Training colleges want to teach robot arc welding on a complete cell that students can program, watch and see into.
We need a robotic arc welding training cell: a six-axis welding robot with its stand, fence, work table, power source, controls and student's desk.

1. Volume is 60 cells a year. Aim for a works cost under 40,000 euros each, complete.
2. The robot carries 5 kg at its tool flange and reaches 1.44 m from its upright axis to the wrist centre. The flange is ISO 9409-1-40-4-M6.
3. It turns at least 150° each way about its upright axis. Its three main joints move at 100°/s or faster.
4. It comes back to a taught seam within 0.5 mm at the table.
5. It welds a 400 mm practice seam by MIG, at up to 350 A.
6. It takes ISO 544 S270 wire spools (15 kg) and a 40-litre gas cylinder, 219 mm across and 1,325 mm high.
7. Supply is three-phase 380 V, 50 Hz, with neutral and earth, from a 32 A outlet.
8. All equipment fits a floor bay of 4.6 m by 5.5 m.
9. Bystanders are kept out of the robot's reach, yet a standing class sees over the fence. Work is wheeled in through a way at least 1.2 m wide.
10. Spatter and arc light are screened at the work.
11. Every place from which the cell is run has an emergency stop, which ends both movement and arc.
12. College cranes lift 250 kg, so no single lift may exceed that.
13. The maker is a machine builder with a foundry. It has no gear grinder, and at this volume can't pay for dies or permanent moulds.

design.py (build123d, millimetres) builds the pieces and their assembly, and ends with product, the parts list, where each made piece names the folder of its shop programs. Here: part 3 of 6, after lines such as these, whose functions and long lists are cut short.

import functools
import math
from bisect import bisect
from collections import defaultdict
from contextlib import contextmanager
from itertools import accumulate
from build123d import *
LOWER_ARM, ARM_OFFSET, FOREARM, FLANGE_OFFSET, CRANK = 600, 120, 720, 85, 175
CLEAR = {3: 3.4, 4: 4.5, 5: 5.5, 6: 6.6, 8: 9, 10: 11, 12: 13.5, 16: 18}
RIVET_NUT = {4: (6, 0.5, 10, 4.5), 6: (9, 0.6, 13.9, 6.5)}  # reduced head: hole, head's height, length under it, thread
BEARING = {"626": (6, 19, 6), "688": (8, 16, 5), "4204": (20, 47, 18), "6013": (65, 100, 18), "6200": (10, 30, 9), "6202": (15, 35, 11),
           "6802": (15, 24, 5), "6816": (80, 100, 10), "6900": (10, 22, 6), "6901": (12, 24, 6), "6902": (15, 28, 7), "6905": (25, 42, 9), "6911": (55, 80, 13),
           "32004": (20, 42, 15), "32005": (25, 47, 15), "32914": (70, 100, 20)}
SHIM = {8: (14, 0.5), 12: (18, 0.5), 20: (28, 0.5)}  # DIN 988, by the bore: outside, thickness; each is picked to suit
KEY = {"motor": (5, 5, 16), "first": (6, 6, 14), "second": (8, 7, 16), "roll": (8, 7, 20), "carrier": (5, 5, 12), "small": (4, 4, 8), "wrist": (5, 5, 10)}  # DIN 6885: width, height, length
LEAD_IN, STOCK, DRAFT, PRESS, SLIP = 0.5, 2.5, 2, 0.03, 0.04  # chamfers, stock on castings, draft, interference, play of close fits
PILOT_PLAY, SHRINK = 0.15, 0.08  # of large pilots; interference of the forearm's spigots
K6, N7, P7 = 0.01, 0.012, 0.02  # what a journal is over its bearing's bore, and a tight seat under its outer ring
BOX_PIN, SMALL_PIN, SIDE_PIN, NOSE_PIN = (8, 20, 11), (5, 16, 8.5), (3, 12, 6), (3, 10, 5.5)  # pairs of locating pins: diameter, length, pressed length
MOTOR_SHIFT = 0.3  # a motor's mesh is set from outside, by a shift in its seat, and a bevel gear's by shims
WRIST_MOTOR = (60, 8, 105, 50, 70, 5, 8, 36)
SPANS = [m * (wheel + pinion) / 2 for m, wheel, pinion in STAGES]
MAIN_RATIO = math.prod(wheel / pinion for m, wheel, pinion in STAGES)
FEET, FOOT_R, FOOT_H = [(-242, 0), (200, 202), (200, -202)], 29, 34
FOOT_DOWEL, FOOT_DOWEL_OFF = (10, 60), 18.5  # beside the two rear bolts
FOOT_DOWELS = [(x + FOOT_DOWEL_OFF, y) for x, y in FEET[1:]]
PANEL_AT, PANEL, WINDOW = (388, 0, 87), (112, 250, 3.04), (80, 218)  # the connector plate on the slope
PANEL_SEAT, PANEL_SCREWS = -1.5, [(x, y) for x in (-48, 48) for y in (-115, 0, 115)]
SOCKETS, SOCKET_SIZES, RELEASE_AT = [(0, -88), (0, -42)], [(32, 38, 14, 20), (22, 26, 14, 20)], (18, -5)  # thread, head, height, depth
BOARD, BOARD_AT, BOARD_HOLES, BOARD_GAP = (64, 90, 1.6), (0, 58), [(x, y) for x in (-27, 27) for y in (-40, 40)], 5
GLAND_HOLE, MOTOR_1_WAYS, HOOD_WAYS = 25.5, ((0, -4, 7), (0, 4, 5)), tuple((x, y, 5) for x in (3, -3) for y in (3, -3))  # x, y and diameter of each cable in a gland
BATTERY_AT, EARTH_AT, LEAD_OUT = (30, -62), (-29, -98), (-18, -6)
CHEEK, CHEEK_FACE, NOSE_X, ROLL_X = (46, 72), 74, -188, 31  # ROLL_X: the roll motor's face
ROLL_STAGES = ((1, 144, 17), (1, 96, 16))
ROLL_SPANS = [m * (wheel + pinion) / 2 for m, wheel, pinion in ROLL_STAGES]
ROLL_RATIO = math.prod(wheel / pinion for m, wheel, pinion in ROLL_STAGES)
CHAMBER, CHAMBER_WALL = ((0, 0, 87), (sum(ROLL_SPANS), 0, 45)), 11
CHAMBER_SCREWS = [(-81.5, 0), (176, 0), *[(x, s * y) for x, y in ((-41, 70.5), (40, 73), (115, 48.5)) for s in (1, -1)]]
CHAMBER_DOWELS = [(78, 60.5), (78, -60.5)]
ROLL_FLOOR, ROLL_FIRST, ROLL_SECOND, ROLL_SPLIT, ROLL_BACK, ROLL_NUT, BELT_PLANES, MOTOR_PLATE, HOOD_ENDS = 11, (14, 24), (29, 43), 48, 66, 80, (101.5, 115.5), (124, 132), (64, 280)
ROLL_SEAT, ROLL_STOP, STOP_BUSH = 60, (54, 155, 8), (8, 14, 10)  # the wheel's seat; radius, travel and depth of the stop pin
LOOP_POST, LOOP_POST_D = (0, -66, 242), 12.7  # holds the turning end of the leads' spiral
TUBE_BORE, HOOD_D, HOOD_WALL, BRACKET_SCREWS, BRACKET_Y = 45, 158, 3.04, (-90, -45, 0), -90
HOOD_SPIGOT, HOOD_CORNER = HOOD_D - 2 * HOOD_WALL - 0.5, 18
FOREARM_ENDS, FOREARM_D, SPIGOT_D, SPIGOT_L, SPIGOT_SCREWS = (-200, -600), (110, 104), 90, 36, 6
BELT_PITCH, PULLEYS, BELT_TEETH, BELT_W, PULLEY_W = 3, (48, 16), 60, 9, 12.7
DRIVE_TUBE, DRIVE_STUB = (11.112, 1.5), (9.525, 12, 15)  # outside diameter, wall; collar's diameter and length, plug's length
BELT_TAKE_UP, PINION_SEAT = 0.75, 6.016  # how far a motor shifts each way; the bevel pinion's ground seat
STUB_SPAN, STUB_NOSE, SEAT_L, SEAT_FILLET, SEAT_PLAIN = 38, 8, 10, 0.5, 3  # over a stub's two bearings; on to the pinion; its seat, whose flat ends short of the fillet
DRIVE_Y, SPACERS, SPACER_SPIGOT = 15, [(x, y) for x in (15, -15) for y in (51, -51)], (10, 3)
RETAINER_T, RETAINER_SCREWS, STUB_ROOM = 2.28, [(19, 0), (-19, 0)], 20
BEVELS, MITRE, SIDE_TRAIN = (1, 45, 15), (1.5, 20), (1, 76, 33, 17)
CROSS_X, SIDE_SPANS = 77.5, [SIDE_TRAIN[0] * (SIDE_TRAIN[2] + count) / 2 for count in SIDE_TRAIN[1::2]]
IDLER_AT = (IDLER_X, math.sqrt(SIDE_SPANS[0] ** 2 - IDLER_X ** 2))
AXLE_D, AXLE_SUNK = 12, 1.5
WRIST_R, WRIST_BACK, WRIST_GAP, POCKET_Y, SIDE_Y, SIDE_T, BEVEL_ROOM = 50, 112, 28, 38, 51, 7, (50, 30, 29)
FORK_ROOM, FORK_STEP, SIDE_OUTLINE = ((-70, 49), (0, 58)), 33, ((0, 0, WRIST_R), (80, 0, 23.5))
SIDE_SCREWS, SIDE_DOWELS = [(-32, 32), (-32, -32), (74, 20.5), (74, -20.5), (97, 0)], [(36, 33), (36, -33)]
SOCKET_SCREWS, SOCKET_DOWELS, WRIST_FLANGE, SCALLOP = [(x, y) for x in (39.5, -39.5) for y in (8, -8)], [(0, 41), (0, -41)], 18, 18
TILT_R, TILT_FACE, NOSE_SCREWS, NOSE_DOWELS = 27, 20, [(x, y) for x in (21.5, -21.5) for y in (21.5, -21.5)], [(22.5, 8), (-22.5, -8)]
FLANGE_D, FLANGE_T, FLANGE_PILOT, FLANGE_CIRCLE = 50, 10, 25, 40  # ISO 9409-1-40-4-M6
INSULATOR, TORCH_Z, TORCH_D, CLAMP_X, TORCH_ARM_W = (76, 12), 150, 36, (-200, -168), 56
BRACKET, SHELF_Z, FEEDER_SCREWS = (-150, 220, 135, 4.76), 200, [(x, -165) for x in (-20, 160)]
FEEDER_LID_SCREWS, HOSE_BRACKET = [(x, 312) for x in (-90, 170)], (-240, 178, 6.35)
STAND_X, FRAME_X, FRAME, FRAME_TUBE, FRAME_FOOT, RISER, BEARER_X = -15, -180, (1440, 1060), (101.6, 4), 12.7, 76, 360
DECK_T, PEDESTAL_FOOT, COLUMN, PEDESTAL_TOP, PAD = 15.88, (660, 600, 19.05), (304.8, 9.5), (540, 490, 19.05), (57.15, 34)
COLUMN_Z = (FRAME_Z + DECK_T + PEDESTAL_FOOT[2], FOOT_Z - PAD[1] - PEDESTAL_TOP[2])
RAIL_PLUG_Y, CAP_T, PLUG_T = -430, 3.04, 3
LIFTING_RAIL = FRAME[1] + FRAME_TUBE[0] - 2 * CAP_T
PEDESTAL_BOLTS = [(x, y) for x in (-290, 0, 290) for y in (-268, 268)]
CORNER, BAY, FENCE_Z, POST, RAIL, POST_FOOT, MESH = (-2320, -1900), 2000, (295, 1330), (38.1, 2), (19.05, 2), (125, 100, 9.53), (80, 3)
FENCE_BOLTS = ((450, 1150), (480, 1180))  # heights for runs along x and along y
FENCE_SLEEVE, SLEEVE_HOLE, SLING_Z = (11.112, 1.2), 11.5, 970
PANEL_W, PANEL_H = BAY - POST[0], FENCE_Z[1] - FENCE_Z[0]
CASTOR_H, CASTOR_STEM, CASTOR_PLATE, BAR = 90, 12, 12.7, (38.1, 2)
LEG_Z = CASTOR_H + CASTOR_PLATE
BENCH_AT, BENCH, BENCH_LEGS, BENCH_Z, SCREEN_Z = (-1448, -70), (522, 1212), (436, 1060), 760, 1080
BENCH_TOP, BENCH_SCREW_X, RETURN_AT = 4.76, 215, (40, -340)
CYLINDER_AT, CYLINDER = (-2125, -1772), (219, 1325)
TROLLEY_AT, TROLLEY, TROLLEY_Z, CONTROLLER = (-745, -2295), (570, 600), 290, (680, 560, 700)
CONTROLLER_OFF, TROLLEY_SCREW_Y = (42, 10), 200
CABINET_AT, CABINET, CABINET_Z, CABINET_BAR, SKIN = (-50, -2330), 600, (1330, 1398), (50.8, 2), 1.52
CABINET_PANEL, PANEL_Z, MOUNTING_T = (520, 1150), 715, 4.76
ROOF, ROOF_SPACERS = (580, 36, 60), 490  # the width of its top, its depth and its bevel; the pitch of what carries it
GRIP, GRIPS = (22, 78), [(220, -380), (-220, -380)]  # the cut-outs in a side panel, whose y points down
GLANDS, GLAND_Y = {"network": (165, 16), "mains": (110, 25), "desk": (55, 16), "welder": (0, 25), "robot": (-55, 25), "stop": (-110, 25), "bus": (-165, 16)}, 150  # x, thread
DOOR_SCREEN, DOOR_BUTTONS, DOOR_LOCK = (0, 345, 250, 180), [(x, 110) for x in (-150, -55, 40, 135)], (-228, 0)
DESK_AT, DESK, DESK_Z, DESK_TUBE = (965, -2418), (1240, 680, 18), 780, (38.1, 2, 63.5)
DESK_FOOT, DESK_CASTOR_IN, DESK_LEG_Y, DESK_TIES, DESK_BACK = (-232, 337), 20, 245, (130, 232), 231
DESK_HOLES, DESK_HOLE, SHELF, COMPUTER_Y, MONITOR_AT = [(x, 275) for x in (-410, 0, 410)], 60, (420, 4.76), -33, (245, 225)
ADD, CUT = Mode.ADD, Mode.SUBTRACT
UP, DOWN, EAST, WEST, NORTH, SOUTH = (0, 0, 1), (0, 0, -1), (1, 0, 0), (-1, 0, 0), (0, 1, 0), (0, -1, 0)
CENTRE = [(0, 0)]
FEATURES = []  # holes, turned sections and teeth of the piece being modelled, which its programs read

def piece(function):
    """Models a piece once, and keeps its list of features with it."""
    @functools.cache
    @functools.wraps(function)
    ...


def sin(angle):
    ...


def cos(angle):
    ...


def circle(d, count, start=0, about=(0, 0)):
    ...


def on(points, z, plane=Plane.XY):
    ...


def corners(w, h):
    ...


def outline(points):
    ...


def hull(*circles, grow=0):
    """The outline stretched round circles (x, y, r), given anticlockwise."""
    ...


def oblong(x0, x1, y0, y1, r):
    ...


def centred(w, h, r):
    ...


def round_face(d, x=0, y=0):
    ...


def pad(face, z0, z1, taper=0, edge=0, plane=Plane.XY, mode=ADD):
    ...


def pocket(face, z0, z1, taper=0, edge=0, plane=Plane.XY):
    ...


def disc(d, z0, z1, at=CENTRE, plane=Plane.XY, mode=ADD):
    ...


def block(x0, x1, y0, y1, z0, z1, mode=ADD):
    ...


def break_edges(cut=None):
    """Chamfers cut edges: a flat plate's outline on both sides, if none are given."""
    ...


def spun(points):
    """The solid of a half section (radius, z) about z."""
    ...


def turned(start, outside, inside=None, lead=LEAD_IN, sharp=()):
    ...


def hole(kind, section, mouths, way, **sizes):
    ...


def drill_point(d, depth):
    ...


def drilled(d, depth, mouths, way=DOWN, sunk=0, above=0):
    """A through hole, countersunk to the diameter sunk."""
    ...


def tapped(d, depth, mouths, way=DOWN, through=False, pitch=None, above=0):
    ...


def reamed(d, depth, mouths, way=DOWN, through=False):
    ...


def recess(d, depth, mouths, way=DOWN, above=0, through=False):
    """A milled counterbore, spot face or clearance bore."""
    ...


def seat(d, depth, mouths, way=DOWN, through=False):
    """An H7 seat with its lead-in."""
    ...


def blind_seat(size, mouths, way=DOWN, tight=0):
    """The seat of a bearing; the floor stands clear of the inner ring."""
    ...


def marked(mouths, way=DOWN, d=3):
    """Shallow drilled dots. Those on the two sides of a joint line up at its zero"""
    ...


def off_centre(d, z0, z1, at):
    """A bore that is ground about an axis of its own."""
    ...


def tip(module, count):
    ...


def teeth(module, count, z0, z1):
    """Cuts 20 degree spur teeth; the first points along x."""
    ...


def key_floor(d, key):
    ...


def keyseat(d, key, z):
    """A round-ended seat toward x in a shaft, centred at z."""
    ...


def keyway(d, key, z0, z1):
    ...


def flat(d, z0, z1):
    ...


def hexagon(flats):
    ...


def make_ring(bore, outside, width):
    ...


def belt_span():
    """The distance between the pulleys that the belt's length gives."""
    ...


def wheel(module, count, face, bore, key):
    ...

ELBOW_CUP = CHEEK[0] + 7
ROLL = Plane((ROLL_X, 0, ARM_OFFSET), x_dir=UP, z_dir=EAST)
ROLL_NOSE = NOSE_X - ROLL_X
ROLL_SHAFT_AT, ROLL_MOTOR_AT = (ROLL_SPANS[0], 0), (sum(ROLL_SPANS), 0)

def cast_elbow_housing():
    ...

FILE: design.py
@piece
def make_elbow_housing():
    with BuildPart() as housing:
        add(cast_elbow_housing())
        block(NOSE_X - 10, NOSE_X, -70, 70, 50, 190, CUT)
        seat(BEARING["6013"][1], 32, on(CENTRE, ROLL_NOSE, ROLL), EAST)
        pocket(hull(*CHAMBER, grow=0.5), ROLL_SPLIT, ROLL_SPLIT + 6, plane=ROLL)
        block(ROLL_X - 6, ROLL_X, -70, 70, ARM_OFFSET + ROLL_MOTOR_AT[0] - 32, 320, CUT)
        recess(44, 0, on([ROLL_SHAFT_AT], ROLL_FLOOR, ROLL), WEST, above=3)
        blind_seat("6900", on([ROLL_SHAFT_AT], ROLL_FLOOR, ROLL), WEST)
        seat(WRIST_MOTOR[3] + 2 * MOTOR_SHIFT, ROLL_FLOOR - 1, on([ROLL_MOTOR_AT], ROLL_FLOOR - 1, ROLL), WEST, through=True)
        tapped(4, 9.5, on(circle(WRIST_MOTOR[4], 4, 45, ROLL_MOTOR_AT), 0, ROLL), EAST)
        tapped(5, 12, on(CHAMBER_SCREWS, ROLL_SPLIT, ROLL), WEST)
        reamed(SMALL_PIN[0], 9, on(CHAMBER_DOWELS, ROLL_SPLIT, ROLL), WEST)
        for side in (1, -1):
            way = (0, -side, 0)
            recess(66, 0, [(0, side * CHEEK_FACE, 0)], way, above=3)
            seat(BEARING["32005"][1] - P7, CHEEK_FACE - ELBOW_CUP, [(0, side * CHEEK_FACE, 0)], way)
            seat(40, ELBOW_CUP - CHEEK[0], [(0, side * ELBOW_CUP, 0)], way, through=True)
            recess(44, 0, [(CRANK, side * CHEEK_FACE, 0)], way, above=3)
            seat(27, CHEEK_FACE - CHEEK[0], [(CRANK, side * CHEEK_FACE, 0)], way, through=True)
            recess(26, 0, [(x, -side * BRACKET_Y, ARM_OFFSET) for x in BRACKET_SCREWS], way, above=2 * STOCK + 0.5)
            tapped(8, 18, [(x, -side * BRACKET_Y, ARM_OFFSET) for x in BRACKET_SCREWS[:2 if side > 0 else 3]], way)
        tapped(6, 12, [(BRACKET_SCREWS[2], -BRACKET_Y, ARM_OFFSET)], SOUTH)  # for the conduit's clip
        marked([(0, CHEEK[0] + 5, -40.5)], UP)
        marked([(NOSE_X + 5, 0, ARM_OFFSET + 62)])
    return housing.part


def radial(d, z, count=SPIGOT_SCREWS, start=0):
    """Mouths on a cylinder about z, each with its way in."""
    return [((x, y, z), (-2 * x / d, -2 * y / d, 0)) for x, y in circle(d, count, start)]


TUBE_ENDS = [x - ROLL_X for x in FOREARM_ENDS]
ROLL_KEYS = (ROLL_SECOND[0] + 11, (ROLL_BACK + ROLL_NUT) / 2)


@piece
def make_tubular_shaft():
    """Axis 4's shaft; it ends in M55x2."""
    front, (rear, _, width) = BEARING["6013"][0], BEARING["6911"]
    with BuildPart() as shaft:
        turned(TUBE_ENDS[0] - SPIGOT_L, [(SPIGOT_D + SHRINK, TUBE_ENDS[0]), (100, ROLL_NOSE - 2), (80, ROLL_NOSE + 14), (front + K6, ROLL_NOSE + 34), (front + K6, ROLL_SEAT + 2, ROLL_NOSE + 38), (ROLL_SEAT + 2, ROLL_SECOND[0]),
                                        (ROLL_SEAT + 2 * PRESS, ROLL_BACK - width), (rear + K6, ROLL_BACK), (55, ROLL_NUT + 12)], [(TUBE_BORE, ROLL_NUT + 12)], lead=1, sharp=[ROLL_SEAT + 2])
        keyseat(ROLL_SEAT + 2 * PRESS, "roll", ROLL_KEYS[0])
        keyseat(rear + K6, "carrier", ROLL_KEYS[1])
        for mouth, way in radial(SPIGOT_D + SHRINK, TUBE_ENDS[0] - SPIGOT_L / 2):
            tapped(6, 12, [mouth], way)
    return shaft.part


ROLL_STOP_AT = (-ROLL_STOP[0], 0)


@piece
def make_roll_wheel():
    """Shrunk on, which holds 400 N m against a peak of 92; its key is as small as the hollow shaft's wall asks."""
    (module, count, _), end = ROLL_STAGES[0], ROLL_BACK - BEARING["6911"][2] - 2
    with BuildPart() as part:
        turned(ROLL_SECOND[0], [(tip(module, count), ROLL_SECOND[1]), (71, end)], [(ROLL_SEAT, end)], sharp=[tip(module, count)])
        keyway(ROLL_SEAT + 2 * PRESS, "roll", ROLL_SECOND[0], end)
        off_centre(STOP_BUSH[0], *ROLL_SECOND, ROLL_STOP_AT)
        teeth(module, count, *ROLL_SECOND)
    return part.part


@piece
def make_roll_pinion_shaft():
    (module, _, count), (bore, _, width), face = ROLL_STAGES[0], BEARING["6900"], (ROLL_SECOND[0] - 2, ROLL_SECOND[1] + 2)
    with BuildPart() as part:
        turned(ROLL_FLOOR - width, [(bore + K6, ROLL_FLOOR), (12 + PRESS, ROLL_FIRST[1]), (14.2, face[0]), (tip(module, count), face[1]), (13, ROLL_SPLIT), (bore, ROLL_SPLIT + width)], lead=0.3, sharp=[tip(module, count)])
        keyseat(12 + PRESS, "small", sum(ROLL_FIRST) / 2)
        teeth(module, count, *face)
    return part.part


@piece
def make_roll_first_wheel():
    with BuildPart() as part:
        wheel(*ROLL_STAGES[1][:2], ROLL_FIRST, 12, "small")
    return part.part


@piece
def make_roll_motor_pinion():
    (module, _, count), face = ROLL_STAGES[1], (ROLL_FIRST[0] - 1, ROLL_FIRST[1] + 1)
    with BuildPart() as part:
        turned(face[0], [(tip(module, count), face[1]), (13.2, face[1] + 10)], [(WRIST_MOTOR[6] - 0.02, face[1] + 10)], lead=0.3, sharp=[tip(module, count)])
        tapped(3, 3.4, [(6.6, 0, face[1] + 5)], WEST, through=True)
        teeth(module, count, *face)
    return part.part


def stop_groove():
    """The track of axis 4's stop pin."""
    r, travel, _ = ROLL_STOP
    with BuildSketch(mode=Mode.PRIVATE) as groove:
        SlotArc(Edge.make_circle(r, start_angle=180 - travel, end_angle=180 + travel), STOP_BUSH[1] + 2)
    return groove.face()


@piece
def make_roll_cover():
    rim, spigot = ROLL_SPLIT + 10, HOOD_SPIGOT
    with BuildPart() as cover:
        pad(hull(*CHAMBER), ROLL_SPLIT, rim)
        disc(spigot, rim, ROLL_BACK + 8)
        recess(spigot - 18, 8, on(CENTRE, ROLL_BACK + 8))
        seat(BEARING["6911"][1], BEARING["6911"][2], on(CENTRE, ROLL_BACK))
        recess(73, 5, on(CENTRE, ROLL_SPLIT + 5), through=True)
        drilled(CLEAR[5], 10, on(CHAMBER_SCREWS, rim))
        tapped(12, 10, on([(ROLL_MOTOR_AT[0] + 8, 0)], rim), through=True, pitch=1.5)
        blind_seat("6900", on([ROLL_SHAFT_AT], ROLL_SPLIT), UP, N7)
        pocket(stop_groove(), ROLL_SPLIT, ROLL_SPLIT + ROLL_STOP[2])
        reamed(SMALL_PIN[0], 10, on(CHAMBER_DOWELS, ROLL_SPLIT), UP, through=True)
        for mouth, way in radial(spigot, ROLL_BACK + 3.5, 3, 60):
            tapped(4, 9.2, [mouth], way, through=True)
    return cover.part

@piece
def make_motor_hood():
    with BuildPart() as hood:
        pad(round_face(HOOD_D), HOOD_ENDS[0], HOOD_ENDS[1], edge=HOOD_CORNER)
        pocket(round_face(HOOD_D - 2 * HOOD_WALL), HOOD_ENDS[0], HOOD_ENDS[1] - HOOD_WALL, edge=HOOD_CORNER - HOOD_WALL)
        disc(GLAND_HOLE, HOOD_ENDS[1] - HOOD_WALL, HOOD_ENDS[1], mode=CUT)
        for mouth, way in radial(HOOD_D, ROLL_BACK + 3.5, 3, 60):
            drilled(CLEAR[4], HOOD_WALL + 0.2, [mouth], way)
    return hood.part


@piece
def make_forearm_tube():
    """Shrunk on both spigots, which holds 400 N m and more; the radial screws lock it."""
    rear, front = TUBE_ENDS
    with BuildPart() as tube:
        turned(front, [(FOREARM_D[1], front + 30), (FOREARM_D[1], FOREARM_D[0], rear - 30), (FOREARM_D[0], rear)], [(SPIGOT_D, front + SPIGOT_L + 2), (88.9, rear - SPIGOT_L - 2), (SPIGOT_D, rear)])
        for d, z in zip(FOREARM_D, (rear - SPIGOT_L / 2, front + SPIGOT_L / 2)):
            for mouth, way in radial(d, z):
                drilled(CLEAR[6], (d - SPIGOT_D) / 2 + 0.3, [mouth], way, sunk=13.44)
        marked([(FOREARM_D[0] / 2, 0, rear - 4)], WEST)
    return tube.part


# ======================================================================== drives of axes 5 and 6, and the wrist
WRIST_MOTOR_X = math.sqrt(belt_span() ** 2 - DRIVE_Y ** 2)
DRIVES_AT, WRIST_MOTORS_AT = [(0, -DRIVE_Y), (0, DRIVE_Y)], [(WRIST_MOTOR_X, 0), (-WRIST_MOTOR_X, 0)]
WRIST_Z = -FOREARM - ROLL_X  # the wrist centre, along the roll axis


@piece
def make_drive_carrier():
    with BuildPart() as carrier:
        turned(ROLL_BACK, [(62.6, ROLL_BACK + 1.5), (126, ROLL_NUT)], [(55 + SLIP, ROLL_NUT)])
        keyway(55 + K6, "carrier", ROLL_BACK, ROLL_NUT)
        seat(*SPACER_SPIGOT, on(SPACERS, ROLL_NUT))
        tapped(6, ROLL_NUT - SPACER_SPIGOT[1] - ROLL_BACK - 1.5, on(SPACERS, ROLL_NUT - SPACER_SPIGOT[1]), through=True)
    return carrier.part


@piece
def make_drive_spacer():
    """Its spigots centre the motor plate on the carrier."""
    d, spigot = SPACER_SPIGOT[0] - SLIP, SPACER_SPIGOT[1] - 0.3
    with BuildPart() as spacer:
        turned(ROLL_NUT - spigot, [(d, ROLL_NUT), (14, MOTOR_PLATE[0]), (d, MOTOR_PLATE[0] + spigot)], [(CLEAR[6], MOTOR_PLATE[0] + spigot)], lead=0.3)
    return spacer.part


@piece
def make_lead_post():
    with BuildPart() as post:
        disc(LOOP_POST_D, MOTOR_PLATE[1], LOOP_POST[2])
        tapped(6, 14, [(0, 0, MOTOR_PLATE[1])], UP)
        tapped(5, 10, [(0, 0, LOOP_POST[2])])
    return post.part


@piece
def make_motor_plate():
    """The motors' pilots have room in it, and their M4 screws in the M5 holes of their flanges: each is shifted to tension its belt."""
    front, back = MOTOR_PLATE
    with BuildPart() as plate:
        turned(front, [(146, back)])
        blind_seat("626", on(DRIVES_AT, front), UP)
        recess(WRIST_MOTOR[3] + 2 * BELT_TAKE_UP, back - front, on(WRIST_MOTORS_AT, front), UP, through=True)
        seat(*SPACER_SPIGOT, on(SPACERS, front), UP)
        drilled(CLEAR[6], back - front, on([*SPACERS, LOOP_POST[:2]], front), UP)
        for at in WRIST_MOTORS_AT:
            tapped(4, back - front, on(circle(WRIST_MOTOR[4], 4, 45, at), front), UP, through=True)
    return plate.part


DRIVE_ENDS = (WRIST_Z + WRIST_BACK + STUB_SPAN, BELT_PLANES[0] - PULLEY_W / 2)  # the shoulders of a drive shaft
DRIVE_BORE = DRIVE_TUBE[0] - 2 * DRIVE_TUBE[1]


def make_drive_tube():
    return make_ring(DRIVE_BORE, DRIVE_TUBE[0], DRIVE_ENDS[1] - DRIVE_ENDS[0] - 2 * DRIVE_STUB[1])


@piece
def make_pinion_stub():
    """Runs in two bearings, and carries its pinion 7 from the shoulder: at axis 5's limit the seat bends with 115 MPa, and endures 240."""
    (d, collar, plug), (bore, _, width), shoulder = DRIVE_STUB, BEARING["6901"], -STUB_SPAN - STUB_NOSE
    inset = width + SHIM[bore][1]
    with BuildPart() as stub:
        turned(shoulder - SEAT_L, [(PINION_SEAT, shoulder), (bore + K6, inset - STUB_SPAN), (15.5, -inset), (bore + K6, 0), (d, collar), (DRIVE_BORE - SLIP, collar + plug)], lead=0.3)
        fillet(stub.edges().filter_by(GeomType.CIRCLE).filter_by_position(Axis.Z, shoulder - 0.01, shoulder + 0.01).sort_by(SortBy.RADIUS)[0], SEAT_FILLET)
        flat(6, shoulder - SEAT_L, shoulder - SEAT_PLAIN)
    return stub.part


@piece
def make_pulley_stub():
    (d, collar, plug), end = DRIVE_STUB, MOTOR_PLATE[0] - 1 - DRIVE_ENDS[1]
    with BuildPart() as stub:
        turned(-collar - plug, [(DRIVE_BORE - SLIP, -collar), (d, 0), (8, end), (BEARING["626"][0], end + 6.5)], lead=0.3)
        flat(8, 0, end)
    return stub.part


SOCKET = Plane((0, 0, 0), x_dir=UP, z_dir=EAST)  # across the forearm at the wrist centre


@piece
def make_wrist_socket():
    shoulder = TUBE_ENDS[1] - WRIST_Z
    with BuildPart() as socket:
        turned(WRIST_BACK, [(FOREARM_D[1], shoulder), (SPIGOT_D + SHRINK, shoulder + SPIGOT_L)], lead=1)
        seat(BEARING["6901"][1], STUB_SPAN, on(DRIVES_AT, WRIST_BACK), UP)
        drilled(STUB_ROOM, shoulder + SPIGOT_L - WRIST_BACK - STUB_SPAN, on(DRIVES_AT, WRIST_BACK + STUB_SPAN), UP)
        reamed(SMALL_PIN[0], 9, on(SOCKET_DOWELS, WRIST_BACK), UP)
        tapped(6, 14, on(SOCKET_SCREWS, WRIST_BACK), UP)
        tapped(4, 9, on(RETAINER_SCREWS, WRIST_BACK), UP)
        for mouth, way in radial(SPIGOT_D + SHRINK, shoulder + SPIGOT_L / 2):
            tapped(6, 11, [mouth], way)
    return socket.part


@piece
def make_bearing_retainer():
    """Shuts in the pinion stubs' bearings, which locate the two drive shafts both ways; those at the pulleys float."""
    _, wide, high = BEVEL_ROOM
    with BuildPart() as plate:
        pad(centred(2 * high - 4, 2 * wide - 4, 8), 0, RETAINER_T)
        disc(STUB_ROOM, 0, RETAINER_T, DRIVES_AT, mode=CUT)
        disc(CLEAR[4], 0, RETAINER_T, RETAINER_SCREWS, mode=CUT)
    return plate.part


def side_plane(side):
    """A side of the wrist: x to the rear, z outward."""
    return Plane((0, 0, 0), x_dir=EAST, z_dir=(0, side, 0))


WRIST_BLANK = [(2 * 72, 21), (2 * 72, FOREARM_D[1], WRIST_BACK)]


def scallop():
    """The way to the screws that hold the wrist on."""
    return oblong(FORK_ROOM[0][1] - 10, WRIST_BACK - WRIST_FLANGE, -SCALLOP, SCALLOP, 5)


@piece
def make_wrist_housing():
    front, wide, high = BEVEL_ROOM
    with BuildPart() as blank:
        turned(-WRIST_R - 1, WRIST_BLANK, sharp=[2 * 72])
    with BuildPart() as wrist:
        disc(2 * WRIST_R, -SIDE_Y, SIDE_Y, plane=Plane.XZ)
        block(0, WRIST_BACK, -SIDE_Y, SIDE_Y, -WRIST_R, WRIST_R)
        add(SOCKET * blank.part, mode=Mode.INTERSECT)
        pocket(oblong(*FORK_ROOM[0], -WRIST_GAP, WRIST_GAP, 8), -WRIST_R, WRIST_R)
        for side in (1, -1):
            pocket(oblong(*FORK_ROOM[1], -WRIST_GAP, WRIST_GAP, 8), side * FORK_STEP, side * WRIST_R)
            pocket(scallop(), side * FORK_STEP, side * WRIST_R)
        pocket(centred(2 * high, 2 * wide, 8), front + 2.5, WRIST_BACK, plane=SOCKET)
        drilled(CLEAR[6], WRIST_FLANGE, on(SOCKET_SCREWS, WRIST_BACK, SOCKET), WEST)
        marked([(-WRIST_R, WRIST_GAP + 4, 0)], EAST)
        reamed(SMALL_PIN[0], 9, on(SOCKET_DOWELS, WRIST_BACK, SOCKET), WEST)
        for side in (1, -1):
            plane, way = side_plane(side), (0, -side, 0)
            for d, at in ((82, (0, 0)), (38, IDLER_AT), (24, (CROSS_X, 0))):
                recess(d, SIDE_Y - POCKET_Y, on([at], SIDE_Y, plane), way)
            seat(*BEARING["6902"][1:], on(CENTRE, POCKET_Y, plane), way)
            recess(25, 3, on(CENTRE, POCKET_Y - 7, plane), way, through=True)
            seat(*BEARING["6900"][1:], on([(CROSS_X, 0)], POCKET_Y, plane), way)
            recess(17, 2, on([(CROSS_X, 0)], POCKET_Y - 6, plane), way, through=True)
            recess(20, AXLE_SUNK, on([IDLER_AT], POCKET_Y, plane), way)
            seat(AXLE_D, 5.5, on([IDLER_AT], POCKET_Y - AXLE_SUNK, plane), way)
            tapped(4, 10, on(SIDE_SCREWS, SIDE_Y, plane), way)
            reamed(SIDE_PIN[0], SIDE_PIN[2], on(SIDE_DOWELS, SIDE_Y, plane), way)
    return wrist.part


@piece
def make_wrist_cover():
    top = SIDE_Y + SIDE_T
    with BuildPart() as cover:
        pad(hull(*SIDE_OUTLINE), SIDE_Y, top)
        chamfer(cover.faces().sort_by(Axis.Z)[-1].edges(), 1.5)
        seat(*BEARING["6802"][1:], on(CENTRE, SIDE_Y), UP)
        drilled(19, 2, on(CENTRE, top - 2), UP)
        blind_seat("688", on([(CROSS_X, 0)], SIDE_Y), UP)
        seat(AXLE_D, SIDE_T, on([IDLER_AT], SIDE_Y), UP, through=True)
        reamed(SIDE_PIN[0], SIDE_T, on(SIDE_DOWELS, SIDE_Y), UP, through=True)
        drilled(CLEAR[4], SIDE_T, on(SIDE_SCREWS, top), sunk=8.96)
    return cover.part


@piece
def make_cross_shaft():
    module, count = SIDE_TRAIN[0], SIDE_TRAIN[3]
    with BuildPart() as shaft:
        turned(21.5, [(8 + K6, BEVEL_ROOM[1] - 0.5), (10 + K6, POCKET_Y), (13, POCKET_Y + 1), (tip(module, count), SIDE_Y - 1), (10.4, SIDE_Y), (BEARING["688"][0], SIDE_Y + 4.7)], lead=0.3, sharp=[tip(module, count)])
        flat(8, 21.5, BEVEL_ROOM[1] - 0.5)
        teeth(module, count, POCKET_Y + 1, SIDE_Y - 1)
    return shaft.part


@piece
def make_idler_gear():
    module, count, (_, outside, width) = SIDE_TRAIN[0], SIDE_TRAIN[2], BEARING["6802"]
    with BuildPart() as gear:
        turned(POCKET_Y + 1, [(tip(module, count), SIDE_Y - 1)], [(outside - N7, POCKET_Y + 1 + width), (outside - 2, SIDE_Y - 1 - width), (outside - N7, SIDE_Y - 1)], lead=0.3, sharp=[tip(module, count)])
        teeth(module, count, POCKET_Y + 1, SIDE_Y - 1)
    return gear.part


AXLE_END = SIDE_Y + SIDE_T - 0.5


@piece
def make_idler_axle():
    """Stands in housing and cover, and takes 1.5 kN; its screw draws the bearings' rings against the cover."""
    with BuildPart() as axle:
        turned(POCKET_Y - AXLE_SUNK - 5.2, [(AXLE_D - P7, POCKET_Y - 1), (17.5, POCKET_Y + 1), (BEARING["6802"][0] + K6, SIDE_Y - 0.3), (AXLE_D - P7, AXLE_END)], lead=0.7, sharp=[17.5])
        tapped(5, 12, [(0, 0, AXLE_END)])
    return axle.part


@piece
def make_wrist_wheel():
    with BuildPart() as part:
        wheel(*SIDE_TRAIN[:2], (POCKET_Y + 1, SIDE_Y - 1), 15 - K6, "wrist")
    return part.part


WRIST_KEYS = ((POCKET_Y + SIDE_Y) / 2, TILT_R - 5.5)


@piece
def make_tilt_shaft():
    with BuildPart() as shaft:
        turned(TILT_R - 11, [(15 + K6, TILT_R), (19, POCKET_Y - 7), (15 + K6, SIDE_Y + 4.7)], lead=0.3)
        for z in WRIST_KEYS:
            keyseat(15 + K6, "wrist", z)
    return shaft.part


@piece
def make_twist_shaft():
    with BuildPart() as shaft:
        turned(12.5, [(12 + K6, TILT_FACE), (15 + K6, TILT_R), (19, POCKET_Y - 7), (15 + K6, SIDE_Y + 4.7)], lead=0.3)
        keyseat(15 + K6, "wrist", WRIST_KEYS[0])
        flat(12, 12.5, TILT_FACE)
    return shaft.part


TOOL = Plane((0, 0, 0), x_dir=UP, z_dir=WEST)  # across axis 6 at the wrist centre, z toward the tool
MITRE_ROOM, TILT_KEYWAY = (-17.5, 17.5, -TILT_FACE, 16.6), key_floor(15, "wrist") + KEY["wrist"][1] + 0.2


@piece
def make_tilt_body():
    with BuildPart() as tilt:
        disc(2 * TILT_R, -TILT_R, TILT_R, plane=Plane.XZ)
        block(-TILT_R, 0, -TILT_R, TILT_R, -TILT_R, TILT_R)
        block(-TILT_R, -TILT_FACE, -TILT_R, TILT_R, -TILT_R, TILT_R, CUT)
        pocket(oblong(*MITRE_ROOM, 5), MITRE_ROOM[0], TILT_FACE, plane=TOOL)
        seat(BEARING["6902"][1] - N7, BEARING["6902"][2] + 0.3, [(0, -TILT_R, 0)], NORTH)
        seat(15 - K6, 10.4, [(0, TILT_R, 0)], SOUTH, through=True)
        block(0, TILT_KEYWAY, 16, TILT_R, -KEY["wrist"][0] / 2, KEY["wrist"][0] / 2, CUT)
        tapped(4, 10, on(NOSE_SCREWS, TILT_FACE, TOOL), EAST)
        reamed(NOSE_PIN[0], 6, on(NOSE_DOWELS, TILT_FACE, TOOL), EAST)
    return tilt.part


NOSE_END = FLANGE_OFFSET - FLANGE_T - 1


@piece
def make_wrist_nose():
    with BuildPart() as nose:
        turned(TILT_FACE, [(73, TILT_FACE + 8), (FLANGE_D, NOSE_END)], [(BEARING["6902"][1], TILT_FACE + 7), (24, 44), (37, NOSE_END - 17), (BEARING["6905"][1], NOSE_END)], sharp=[73])
        pad(centred(2 * TILT_R, 2 * TILT_R, 5.5), TILT_FACE, NOSE_END, mode=Mode.INTERSECT)
        drilled(CLEAR[4], 8, on(NOSE_SCREWS, TILT_FACE), UP)
        reamed(NOSE_PIN[0], 5.5, on(NOSE_DOWELS, TILT_FACE), UP)
        marked([(0, FLANGE_D / 2, z) for z in (WRIST_R + 4, NOSE_END - 4)], SOUTH)
    return nose.part


@piece
def make_tool_flange():  # ISO 9409-1-40-4-M6
    with BuildPart() as flange:
        turned(12.5, [(12 + K6, TILT_FACE), (15 + K6, TILT_FACE + 7), (19, NOSE_END - 17), (25 + K6, NOSE_END - 8), (30, NOSE_END + 1), (FLANGE_D, FLANGE_OFFSET)], [(0, FLANGE_OFFSET - 6), (FLANGE_PILOT, FLANGE_OFFSET)])
        flat(12, 12.5, TILT_FACE)
        tapped(5, 13, [(0, 0, 12.5)], UP)
        tapped(6, FLANGE_T, on(circle(FLANGE_CIRCLE, 4, 45), FLANGE_OFFSET), through=True)
        reamed(6, 7, on([(FLANGE_CIRCLE / 2, 0)], FLANGE_OFFSET))
        marked([(0, FLANGE_D / 2, NOSE_END + 5)], SOUTH)
    return flange.part


# ======================================================================== torch and feeder mounts, connector plate, board
@piece
def make_torch_insulator():
    """Its two dowels end blind in it, one from each side, so that no metal bridges it."""
    with BuildPart() as plate:
        turned(FLANGE_OFFSET - 5, [(FLANGE_PILOT - 0.06, FLANGE_OFFSET), (INSULATOR[0], FLANGE_OFFSET + INSULATOR[1])])
        drilled(CLEAR[6], INSULATOR[1], on(circle(FLANGE_CIRCLE, 4, 45), FLANGE_OFFSET + INSULATOR[1]))
        reamed(6, 7.5, on([(FLANGE_CIRCLE / 2, 0)], FLANGE_OFFSET), UP)
        reamed(6, 7, on([(-FLANGE_CIRCLE / 2, 0)], FLANGE_OFFSET + INSULATOR[1]))
    return plate.part


CLAMP_SCREWS = [(sum(CLAMP_X) / 2, y) for y in (23, -23)]


def torch_arm_side():
    back, (nose, heel) = -FLANGE_OFFSET - INSULATOR[1], CLAMP_X
    with BuildSketch(mode=Mode.PRIVATE) as side:
        Polygon((back, -28), (back, 62), (heel, 118), (heel, TORCH_Z - 0.5), (nose, TORCH_Z - 0.5), (nose, 120), (back - 12, 50), (back - 12, -28), align=None)
        fillet([v for v in side.vertices() if v.Y in (62, 118, 120, 50)], 10)
    return side.face()


@piece
def make_torch_arm():
    back, (nose, heel) = -FLANGE_OFFSET - INSULATOR[1], CLAMP_X
    with BuildPart() as arm:
        pad(torch_arm_side(), -TORCH_ARM_W / 2, TORCH_ARM_W / 2, plane=Plane.XZ)
        disc(TORCH_D, nose, heel, [(0, TORCH_Z)], Plane.YZ, CUT)
        drilled(8.2, 12, on(circle(FLANGE_CIRCLE, 4, 45), -back + 12, TOOL), EAST)  # for the insulating bushes
        reamed(6, 12, on([(-FLANGE_CIRCLE / 2, 0)], -back, TOOL), WEST, through=True)
        tapped(5, 12, on(CLAMP_SCREWS, TORCH_Z - 0.5))
    return arm.part


@piece
def make_torch_clamp():
    with BuildPart() as clamp:
        pad(oblong(-TORCH_ARM_W / 2, TORCH_ARM_W / 2, TORCH_Z - 10, TORCH_Z + 24.5, 1), *CLAMP_X, plane=Plane.YZ)
        block(*CLAMP_X, -30, 30, TORCH_Z - 10, TORCH_Z + 0.5, CUT)
        disc(TORCH_D, *CLAMP_X, [(0, TORCH_Z)], Plane.YZ, CUT)
        drilled(CLEAR[5], 24, on(CLAMP_SCREWS, TORCH_Z + 24.5))
    return clamp.part


BRACKET_BEND, BRACKET_LOW = 6, 95


@piece
def make_feeder_bracket():
    x0, x1, shelf, t = BRACKET
    with BuildPart() as bracket:
        pad(oblong(BRACKET_Y - 200, BRACKET_Y, 0, SHELF_Z, BRACKET_BEND + t), x0, x1, plane=Plane.YZ)
        pocket(oblong(BRACKET_Y - 300, BRACKET_Y - t, -50, SHELF_Z - t, BRACKET_BEND), x0, x1, plane=Plane.YZ)
        block(x0, x1, BRACKET_Y - shelf, BRACKET_Y, BRACKET_LOW, SHELF_Z, Mode.INTERSECT)
        cut = [*bracket.faces().filter_by(Plane.YZ), bracket.faces().sort_by(Axis.Y)[0], bracket.faces().sort_by(Axis.Z)[0]]
        break_edges([edge for face in cut for edge in face.edges() if edge.length > 1.1 * t])
        disc(CLEAR[8], -BRACKET_Y, t - BRACKET_Y, [(x, ARM_OFFSET) for x in BRACKET_SCREWS], Plane.XZ, CUT)
        disc(CLEAR[8], SHELF_Z - t, SHELF_Z, FEEDER_SCREWS, mode=CUT)
    return bracket.part


@piece
def make_hose_bracket():
    """A finger on the far side of the elbow housing, to tie hoses to."""
    x, z, t = HOSE_BRACKET
    with BuildPart() as bracket:
        with BuildSketch() as side:
            Polygon((x, z - 14), (BRACKET_SCREWS[0] - 16, z - 14), (BRACKET_SCREWS[0] - 16, ARM_OFFSET - 16), (BRACKET_SCREWS[1] + 16, ARM_OFFSET - 16), (BRACKET_SCREWS[1] + 16, z + 14), (x, z + 14), align=None)
            fillet(side.vertices(), 10)
        extrude(amount=t)
        disc(CLEAR[8], 0, t, [(x + 15, z), *((u, ARM_OFFSET) for u in BRACKET_SCREWS[:2])], mode=CUT)
    return bracket.part


STANDOFFS = [(BOARD_AT[0] + x, BOARD_AT[1] + y) for x, y in BOARD_HOLES]


@piece
def make_connector_plate():
    with BuildPart() as plate:
        pad(centred(*PANEL[:2], 8), 0, PANEL[2])
        disc(CLEAR[4], 0, PANEL[2], PANEL_SCREWS, mode=CUT)
        for at, (d, *_) in zip(SOCKETS, SOCKET_SIZES):
            disc(d + 0.5, 0, PANEL[2], [at], mode=CUT)
        disc(12.2, 0, PANEL[2], [RELEASE_AT], mode=CUT)
        disc(GLAND_HOLE, 0, PANEL[2], [LEAD_OUT], mode=CUT)
        tapped(3, PANEL[2], on(STANDOFFS, PANEL[2]), through=True)
    return plate.part


@piece
def make_measurement_board():
    with BuildPart() as board:
        pad(centred(*BOARD[:2], 2), 0, BOARD[2])
        disc(3.2, 0, BOARD[2], BOARD_HOLES, mode=CUT)
    return board.part


# ======================================================================== stand and fence
def box_tube(section, length):
    """Tube along z; section: its width, its wall and, if it isn't square, its depth."""
    w, wall, h = (*section, section[0])[:3]
    pad(centred(w, h, 1.5 * wall), 0, length)
    pocket(centred(w - 2 * wall, h - 2 * wall, 0.5 * wall), 0, length)
    FEATURES.append(dict(kind="tube", w=w, h=h, wall=wall, length=length))


@piece
def make_tube(section, length):
    with BuildPart() as tube:
        box_tube(section, length)
    return tube.part


@piece
def make_plate(w, h, t, r, holes=(), d=0, thread=0, broken=False):
    with BuildPart() as plate:
        pad(centred(w, h, r), 0, t)
        if broken:
            break_edges()
        if thread:
            tapped(thread, t, on(holes, t), through=True)
        elif holes and d < 1.2 * t:
            drilled(d, t, on(holes, t))
        elif holes:
            disc(d, 0, t, holes, mode=CUT)
    return plate.part


def make_frame_beam():
    return make_tube(FRAME_TUBE, FRAME[0])


def make_frame_bearer():
    return make_tube(FRAME_TUBE, FRAME[1] - FRAME_TUBE[0])


def make_frame_riser():
    return make_tube(FRAME_TUBE, RISER)


@piece
def make_lifting_rail():
    with BuildPart() as rail:
        box_tube(FRAME_TUBE, LIFTING_RAIL)
        drilled(20, FRAME_TUBE[1], [(0, -FRAME_TUBE[0] / 2, LIFTING_RAIL / 2 + RAIL_PLUG_Y)], NORTH)
    return rail.part


def make_rail_cap():
    side, wall = FRAME_TUBE
    return make_plate(side - wall, side - wall, CAP_T, wall)


def make_frame_foot():
    return make_plate(130, 200, FRAME_FOOT, 8, ((0, 77), (0, -77)), CLEAR[16])


def make_frame_deck():
    return make_plate(2 * BEARER_X + 60, FRAME[1] - 40, DECK_T, 8, tuple(PEDESTAL_BOLTS), thread=12, broken=True)


def make_pedestal_foot():
    return make_plate(*PEDESTAL_FOOT, 10, tuple(PEDESTAL_BOLTS), 14, broken=True)


@piece
def make_pedestal_column():
    with BuildPart() as column:
        box_tube(COLUMN, COLUMN_Z[1] - COLUMN_Z[0])
        drilled(6, COLUMN[1], [(0, COLUMN[0] / 2, 60)], SOUTH)  # vents the weldment
    return column.part


@piece
def make_pedestal_top():
    w, h, t = PEDESTAL_TOP
    with BuildPart() as plate:
        pad(centred(w, h, 10), 0, t)
        break_edges()
        tapped(16, t, [(x - STAND_X, y, t) for x, y in FEET], through=True)
        reamed(FOOT_DOWEL[0], t, [(x - STAND_X, y, t) for x, y in FOOT_DOWELS], through=True)
    return plate.part


@piece
def make_foot_pad():
    with BuildPart() as pad_:
        turned(0, [(PAD[0] - 1, PAD[1])], [(CLEAR[16], PAD[1])], lead=1)
        drilled(FOOT_DOWEL[0] + 0.2, PAD[1], [(FOOT_DOWEL_OFF, 0, PAD[1])])
    return pad_.part


@piece
def make_tube_plug(section):
    w, wall, h = (*section, section[0])[:3]
    with BuildPart() as plug:
        pad(centred(w, h, 1.5 * wall), 0, PLUG_T)
        pad(centred(w - 2 * wall, h - 2 * wall, 0.5 * wall), -14, 0)
        pocket(centred(w - 2 * wall - 4, h - 2 * wall - 4, 1), -14, 0)
    return plug.part


@piece
def make_fence_post():
    with BuildPart() as post:
        box_tube(POST, FENCE_Z[1] - POST_FOOT[2])
        drilled(SLEEVE_HOLE, POST[0], [(POST[0] / 2, 0, z - POST_FOOT[2]) for z in FENCE_BOLTS[0]], WEST)
        drilled(SLEEVE_HOLE, POST[0], [(0, POST[0] / 2, z - POST_FOOT[2]) for z in FENCE_BOLTS[1]], SOUTH)
    return post.part


def make_post_foot():
    return make_plate(*POST_FOOT, 5, ((45, 0), (-45, 0)), CLEAR[10])


@piece
def make_panel_stile():
    with BuildPart() as stile:
        box_tube(RAIL, PANEL_H)
        drilled(SLEEVE_HOLE, RAIL[0], [(RAIL[0] / 2, 0, z - FENCE_Z[0]) for z in FENCE_BOLTS[0] + FENCE_BOLTS[1]], WEST)
    return stile.part


def fence_sleeve(stiles):
    """Goes through a post and the stiles beside it, so that the bolt doesn't crush them."""
    return make_ring(FENCE_SLEEVE[0] - 2 * FENCE_SLEEVE[1], FENCE_SLEEVE[0], POST[0] + stiles * RAIL[0])


def make_short_fence_sleeve():
    return fence_sleeve(1)


def make_long_fence_sleeve():
    return fence_sleeve(2)


def make_panel_rail():
    return make_tube(RAIL, PANEL_W - 2 * RAIL[0])


@piece
def make_mesh():
    """Welded wire mesh, cut to the panel; its wires are drawn square and in one plane"""
    pitch, wire = MESH
    w, h = PANEL_W - 8, PANEL_H - 8
    xs, ys = ([(k - (span // pitch - 1) / 2) * pitch for k in range(int(span // pitch))] for span in (w, h))
    comb = lambda wires, root, end: [p for at in wires for p in ((at - wire / 2, root), (at - wire / 2, end), (at + wire / 2, end), (at + wire / 2, root))][1:-1]
    half = [(x, -y) for x, y in comb(xs, ys[-1] + wire / 2, h / 2)] + [(xs[-1] + wire / 2, ys[0] - wire / 2)] + [(x, y) for y, x in comb(ys, xs[-1] + wire / 2, w / 2)] + [(xs[-1] + wire / 2, ys[-1] + wire / 2)]
    cells = [Wire.make_polygon([(x + pitch / 2 + u, y + pitch / 2 + v, 0) for u, v in corners(pitch - wire, pitch - wire)]) for x in xs[:-1] for y in ys[:-1]]
    with BuildPart() as mesh:
        add(Solid.extrude(Face(outline(half + [(-x, -y) for x, y in half]).outer_wire(), cells), (0, 0, wire)), clean=False)
    return mesh.part


# ======================================================================== table, trolley, cabinet and desk
def make_castor_plate():
    return make_plate(BAR[0], BAR[0], CASTOR_PLATE, 3, ((0, 0),), thread=10)


@piece
def make_castor(wheel):
    """A braked swivel castor with a 65 wheel and an M10 stem; z = 0 is the floor."""
    with BuildPart() as castor:
        if wheel:
            add(Plane.XZ * Pos(24, 32.5) * spun([(4, -12), (29, -12), (32.5, -8), (32.5, 8), (29, 12), (4, 12)]))
        else:
            pad(hull((24, 32.5, 10), (8, 62, 20), (-6, 66, 14)), -15.5, 15.5, plane=Plane.XZ)
            block(-40, 60, -12.5, 12.5, 0, 70, CUT)
            disc(46, 72, CASTOR_H - 7)
            pad(hexagon(17), CASTOR_H - 7, CASTOR_H)
            disc(10, CASTOR_H, CASTOR_H + CASTOR_STEM)
            disc(8, -17, 17, [(24, 32.5)], Plane.XZ)
            block(10, 72, -11, 11, 71, 74)  # brake pedal
    return castor.part


BENCH_TOP_Z, BENCH_RAILS_Z = BENCH_Z - BAR[0], (LEG_Z + 25, 590)


def make_table_leg():
    return make_tube(BAR, BENCH_TOP_Z - LEG_Z)


def make_table_upright():
    return make_tube(BAR, SCREEN_Z - BENCH_TOP_Z)


def make_table_long_rail():
    return make_tube(BAR, BENCH[1] - BAR[0])


def make_table_cross_rail():
    return make_tube(BAR, BENCH[0] - BAR[0])


def make_table_long_brace():
    return make_tube(BAR, BENCH_LEGS[1] - BAR[0])


def make_table_cross_brace():
    return make_tube(BAR, BENCH_LEGS[0] - BAR[0])


BEARER_YS = (BENCH_LEGS[1] / 2, -BENCH_LEGS[1] / 2, 0)
BENCH_SCREWS = [(x, y) for y in BEARER_YS for x in (BENCH_SCREW_X, -BENCH_SCREW_X)]


@piece
def make_table_bearer():
    length = BENCH[0] - BAR[0]
    with BuildPart() as bearer:
        box_tube(BAR, length)
        drilled(RIVET_NUT[6][0], BAR[1], [(0, BAR[0] / 2, length / 2 + x) for x in (BENCH_SCREW_X, -BENCH_SCREW_X)], SOUTH)
    return bearer.part


@piece
def make_table_top():
    """Unpainted steel: the welding current goes back through it."""
    with BuildPart() as top:
        pad(centred(BENCH[0] - BAR[0] - 4, BENCH[1] - BAR[0] - 4, 4), 0, BENCH_TOP)
        break_edges()
        disc(CLEAR[6], 0, BENCH_TOP, BENCH_SCREWS, mode=CUT)
        disc(CLEAR[10], 0, BENCH_TOP, [RETURN_AT], mode=CUT)
    return top.part


SCREEN_H = SCREEN_Z - BAR[0] - BENCH_Z


def make_long_screen():
    return make_plate(BENCH[1] - BAR[0], SCREEN_H, 5, 0.5)


def make_end_screen():
    return make_plate(BENCH[0] - BAR[0], SCREEN_H, 5, 0.5)


TROLLEY_LEGS, SHELF_T = corners(*TROLLEY), 6.35


def make_trolley_shelf():
    return make_plate(TROLLEY[0] + 60, TROLLEY[1] + 60, SHELF_T, 15, broken=True)


def make_trolley_post():
    return make_tube(BAR, TROLLEY_Z - BAR[0] - LEG_Z - SHELF_T)


def make_trolley_sill():
    return make_tube(BAR, TROLLEY[1] - BAR[0])


@piece
def make_trolley_rail():
    """The controller's screws go in through the wide holes underneath, and bear on the upper wall."""
    length = TROLLEY[1] + BAR[0]
    mouths = [(0, BAR[0] / 2, length / 2 + y) for y in (TROLLEY_SCREW_Y, -TROLLEY_SCREW_Y)]
    with BuildPart() as rail:
        box_tube(BAR, length)
        drilled(CLEAR[8], BAR[0], mouths, SOUTH)
        drilled(18, BAR[1], mouths, SOUTH)
    return rail.part


CABINET_IN, CABINET_FLOOR_Z = CABINET - 2 * CABINET_BAR[0], LEG_Z + SHELF_T
CABINET_CASTORS, SKIN_SCREWS = corners(CABINET - 150, CABINET - 150), corners(CABINET - 66, 1000)


@piece
def make_cabinet_floor():
    with BuildPart() as floor:
        pad(centred(CABINET, CABINET, 3), 0, SHELF_T)
        break_edges()
        for x, d in GLANDS.values():
            tapped(d, SHELF_T, [(x, GLAND_Y, SHELF_T)], through=True, pitch=1.5)
    return floor.part


@piece
def make_cabinet_post():
    """Its outer faces look toward x and y."""
    half, inward = CABINET_BAR[0] / 2, SKIN_SCREWS[0][0] - (CABINET - CABINET_BAR[0]) / 2
    heights = [PANEL_Z + z - CABINET_FLOOR_Z for _, z in SKIN_SCREWS[1:3]]
    with BuildPart() as post:
        box_tube(CABINET_BAR, CABINET_Z[0] - CABINET_FLOOR_Z)
        drilled(RIVET_NUT[4][0], CABINET_BAR[1], [(half, inward, z) for z in heights], WEST)
        drilled(RIVET_NUT[4][0], CABINET_BAR[1], [(inward, half, z) for z in heights], SOUTH)
    return post.part


def make_cabinet_rail():
    return make_tube(CABINET_BAR, CABINET_IN)


@piece
def make_cabinet_panel():
    with BuildPart() as panel:
        pad(centred(CABINET - 50, CABINET_PANEL[1], 4), 0, SKIN)
        break_edges()
        disc(CLEAR[4], 0, SKIN, SKIN_SCREWS, mode=CUT)
        for at in GRIPS:
            pocket(Pos(*at) * centred(*GRIP, 2), 0, SKIN)
    return panel.part


def make_cabinet_ceiling():
    """Shuts the cabinet under the gap of its raised roof"""
    return make_plate(CABINET - 4, CABINET - 4, SKIN, 3, broken=True)


def make_roof_spacer():
    return make_tube(BAR, CABINET_Z[1] - CABINET_Z[0] - SKIN)

def tray(w, h, deep, angle=90, t=SKIN):
    """A sheet with its four edges folded up by angle, and notched corners. Its outer face lies on z = 0."""
    leg = (deep - 2 * t * (1 - cos(angle))) / sin(angle)
    flare = leg * cos(angle)
    for k, (span, across) in enumerate(2 * ((w, h), (h, w))):
        root, half = span / 2 - 2 * t, across / 2 - 3 * t
        with BuildPart() as side:
            block(0, root, -half, half, 0, t)
            revolve(Plane.YZ.offset(root) * outline([(-half, 0), (half, 0), (half, t), (-half, t)]), Axis((root, 0, 2 * t), SOUTH), angle)
            flange = Plane((root + 2 * t * sin(angle), 0, 2 * t * (1 - cos(angle))), x_dir=(cos(angle), 0, sin(angle)), z_dir=(-sin(angle), 0, cos(angle)))
            pad(outline([(0, -half), (leg, -half - flare), (leg, half + flare), (0, half)]), 0, t, plane=flange)
            break_edges(side.faces().sort_by(Axis(flange.origin, flange.x_dir))[-1].edges().filter_by(Axis.Y))
        add(Rot(0, 0, 90 * k) * side.part)
    FEATURES.append(dict(kind="tray", w=w, h=h, t=t, angle=angle, leg=leg, flare=flare))


@piece
def make_cabinet_roof():
    with BuildPart() as roof:
        tray(ROOF[0], *ROOF)
    return roof.part


DOOR_DEEP, SCREEN_STUDS = 18, corners(DOOR_SCREEN[2] - 18, DOOR_SCREEN[3] - 18)


@piece
def make_cabinet_door():
    """Seen from inside; z points into the cabinet."""
    x, z, w, h = DOOR_SCREEN
    with BuildPart() as door:
        tray(*CABINET_PANEL, DOOR_DEEP)
        pocket(Pos(x, -z) * centred(w - 40, h - 40, 2), 0, SKIN)
        disc(CLEAR[4], 0, SKIN, [(x + u, v - z) for u, v in SCREEN_STUDS], mode=CUT)
        disc(22.5, 0, SKIN, [(x, -z) for x, z in (*DOOR_BUTTONS, DOOR_LOCK)], mode=CUT)  # 22 mm control holes
    return door.part


DIN_RAILS, DIN_SCREWS = (150, -150), (-190, 190)


def make_mounting_plate():
    return make_plate(CABINET_IN + 60, 800, MOUNTING_T, 4, tuple((x, y) for x in DIN_SCREWS for y in DIN_RAILS), thread=4)


@piece
def make_din_rail():  # EN 60715, 35 x 7.5
    with BuildPart() as rail:
        block(-210, 210, -13.5, 13.5, 0, 7.5)
        block(-210, 210, -17.5, 17.5, 6.5, 7.5)
        block(-210, 210, -12.5, 12.5, 1, 7.5, CUT)
        disc(CLEAR[4], 0, 1, [(x, 0) for x in DIN_SCREWS], mode=CUT)
    return rail.part


@piece
def make_rail_unit(w, h, deep):
    with BuildPart() as unit:
        block(-w / 2, w / 2, -h / 2, h / 2, 4, 0.7 * deep)
        block(-w / 2, w / 2, -h / 4, h / 4, 4, deep)
        block(-w / 2, w / 2, -17.5, 17.5, 6.5, 7.5, CUT)
        block(-w / 2, w / 2, -16.5, 16.5, 4, 6.5, CUT)
    return unit.part


@piece
def make_touch_panel():
    _, _, w, h = DOOR_SCREEN
    with BuildPart() as panel:
        pad(centred(w, h, 5), 0, 6)
        pocket(centred(w - 34, h - 34, 1), 4.5, 6)
        pad(centred(w - 41, h - 41, 3), -38, 0)
        disc(4, -10, 0, SCREEN_STUDS)
    return panel.part


CAM_Z = -DOOR_DEEP - 1.1 - CABINET_BAR[0]


@piece
def make_door_lock(part):
    """A lever lock with a cam; the door's outer face is z = 0."""
    with BuildPart() as lock:
        if part == "handle":
            pad(oblong(-10, 10, -125, 14, 8), 8.8, 22, edge=4)
            disc(10, CAM_Z, 9)
            block(-3.5, 3.5, -3.5, 3.5, CAM_Z - 3.8, CAM_Z)
            disc(5, CAM_Z - 4, CAM_Z + 8, mode=CUT)
        elif part == "cam":
            pad(oblong(-38, 10, -10, 10, 5), CAM_Z - 4, CAM_Z)
            block(-3.52, 3.52, -3.52, 3.52, CAM_Z - 4, CAM_Z, CUT)
        else:
            pad(oblong(-15, 15, -135, 20, 12), 0, 8.8, edge=3)
            disc(22, -30, 0)
            disc(10.1, -30, 9, mode=CUT)
    return lock.part


@piece
def make_weld_hinge(door):
    """A weld-on lift-off hinge; the pin is on the frame's half."""
    with BuildPart() as hinge:
        if door:
            disc(12, 0, 40)
            block(-8, 0, -5, 3, 0, 40)
            disc(6.1, 0, 26, mode=CUT)
        else:
            disc(12, -40, 0)
            block(-2, 6, 0, 9, -40, 0)
            disc(6, 0, 24)
    return hinge.part


DESK_UNDER, DESK_INSIDE, DESK_TIE_Z = DESK_Z - DESK[2], DESK[0] + 2, LEG_Z + BAR[0]
DESK_TAB, TAB_HOLE_X, DESK_BACK_H = (30, 50, 3.04), -2, DESK_Z - DESK_TUBE[2] - DESK_TIE_Z
TAB_SCREWS, DRAWER_SCREWS = ([(side * ((DESK_INSIDE - DESK_TAB[0]) / 2 + TAB_HOLE_X), y) for side in (1, -1) for y in row] for row in ((-280, 290), (-210, 100)))


@piece
def make_desk_top():
    with BuildPart() as top:
        pad(centred(*DESK[:2], 3), 0, DESK[2])
        hole("pilot", [(1.7, 0), *drill_point(3.4, 14.5)], on(TAB_SCREWS + DRAWER_SCREWS, 0), UP, d=3.4, depth=14.5)
    return top.part


def make_desk_runner():
    return make_tube(DESK_TUBE, DESK_FOOT[1] - DESK_FOOT[0])


def make_desk_arm():
    return make_tube(DESK_TUBE, DESK[1] - 2 * PLUG_T)


def make_desk_tab():
    return make_plate(*DESK_TAB, 1, ((TAB_HOLE_X, 0),), CLEAR[5])


def make_desk_leg():
    return make_tube(DESK_TUBE, DESK_Z - LEG_Z - 2 * DESK_TUBE[2])


def make_desk_stretcher():
    return make_tube(BAR, DESK_INSIDE)


def make_computer_shelf():
    return make_plate(SHELF[0], *SHELF, 8, broken=True)


def make_foot_shelf():
    return make_plate(DESK_INSIDE - SHELF[0] - 2, DESK_BACK - DESK_TIES[0] + BAR[0] / 2, SKIN, 1, broken=True)


def make_desk_back():
    return make_plate(DESK_INSIDE, DESK_BACK_H, SKIN, 1, tuple((x, z - DESK_TIE_Z - DESK_BACK_H / 2) for x, z in DESK_HOLES), DESK_HOLE)


@piece
def make_grommet():
    """Its barb snaps behind the sheet."""
    with BuildPart() as grommet:
        turned(-8, [(DESK_HOLE - 1.5, DESK_HOLE + 0.8, -SKIN - 0.1), (DESK_HOLE - 0.2, 0), (DESK_HOLE + 8, 2)], [(DESK_HOLE - 4, 2)])
    return grommet.part


@piece
def make_desk_drawers():
    """Two drawers and a keyboard tray in one steel case, as sold; z = 0 is its top."""
    half, front, back, high, seams = DESK_INSIDE / 2 - DESK_TAB[0] - 1, 5 - DESK[1] / 2, 140, 135, (-240, 66)
    with BuildPart() as case:
        block(-half, half, front, back, -high, 0)
        block(2 - DESK[0] / 2, DESK[0] / 2 - 2, front, front + 16, -high, 0)
        for x, y in DRAWER_SCREWS:
            block(0, x + math.copysign(10, x), y - 20, y + 20, -2, 0)
        disc(CLEAR[5], -2, 0, DRAWER_SCREWS, mode=CUT)
        for x in seams:
            block(x - 2, x + 2, front, front + 4, -high, 0, CUT)
        block(seams[1] + 8, half - 2, front, -40, -42, -4, CUT)
        block(2 - half, seams[1], front + 6, back - 2, 2 - high, -2, CUT)
        block(seams[1], half - 2, front + 6, back - 2, 2 - high, -44, CUT)
        block(seams[1], half - 2, -38, back - 2, -44, -2, CUT)
    return case.part


@piece
def make_computer():
    with BuildPart() as tower:
        pad(centred(320, 390, 8), 0, 470)
        pocket(centred(316, 382, 6), 2, 468)
        disc(22, 195, 198, [(40, 200)], Plane.XZ)
        for z in (300, 345):
            block(-33, 113, -195, -193, z, z + 40, CUT)
    return tower.part


@piece
def make_monitor():
    screen = Plane((0, -35, 85), x_dir=EAST, z_dir=(0, -cos(12), sin(12)))
    with BuildPart() as monitor:
        for side in (1, -1):  # the foot's two toes
            pad(hull((0, 60, 28), (side * 100, -40, 18)), 0, 14, edge=6)
        block(-25, 25, 35, 60, 10, 250)
        block(-25, 25, 10, 60, 200, 250)
        pad(oblong(-180, 180, 0, 305, 6), -26, 0, plane=screen)
        pocket(oblong(-169, 169, 22, 292, 1), -1.5, 0, plane=screen)
        pocket(oblong(-177, 177, 3, 302, 4), -24, -6, plane=screen)
    return monitor.part


# ======================================================================== bought equipment
def bow_handle(length, high, wide, plane):
    arch = lambda half, rise: Face(Wire([Edge.make_three_point_arc((half, -1), (0, rise), (-half, -1)), Edge.make_line((-half, -1), (half, -1))]))
    with BuildPart() as handle:
        pad(arch(length / 2, high), -wide / 2, wide / 2, plane=Plane.XZ)
        pocket(arch(length / 2 - 34, high - 18), -wide, wide, plane=Plane.XZ)
        for side in (1, -1):
            pad(round_face(wide + 10, side * (length / 2 - 16)), -1, 22, edge=6)
    add(plane * handle.part)


@piece
def make_cylinder():  # 40 litres
    d, high = CYLINDER
    dome = [(d / 2 * cos(a), high - 115 + 105 * sin(a)) for a in range(0, 71, 10)]
    with BuildPart() as bottle:
        add(spun([(0, 8), (d / 2 - 25, 8), (d / 2 - 20, 0), (d / 2 - 6, 0), (d / 2, 10), *dome, (38, high), (14, high), (14, high - 26), *((r - 6, z - 6) for r, z in dome[-2::-1]), (d / 2 - 6, 30), (d / 2 - 25, 20), (0, 20)]))
    return bottle.part
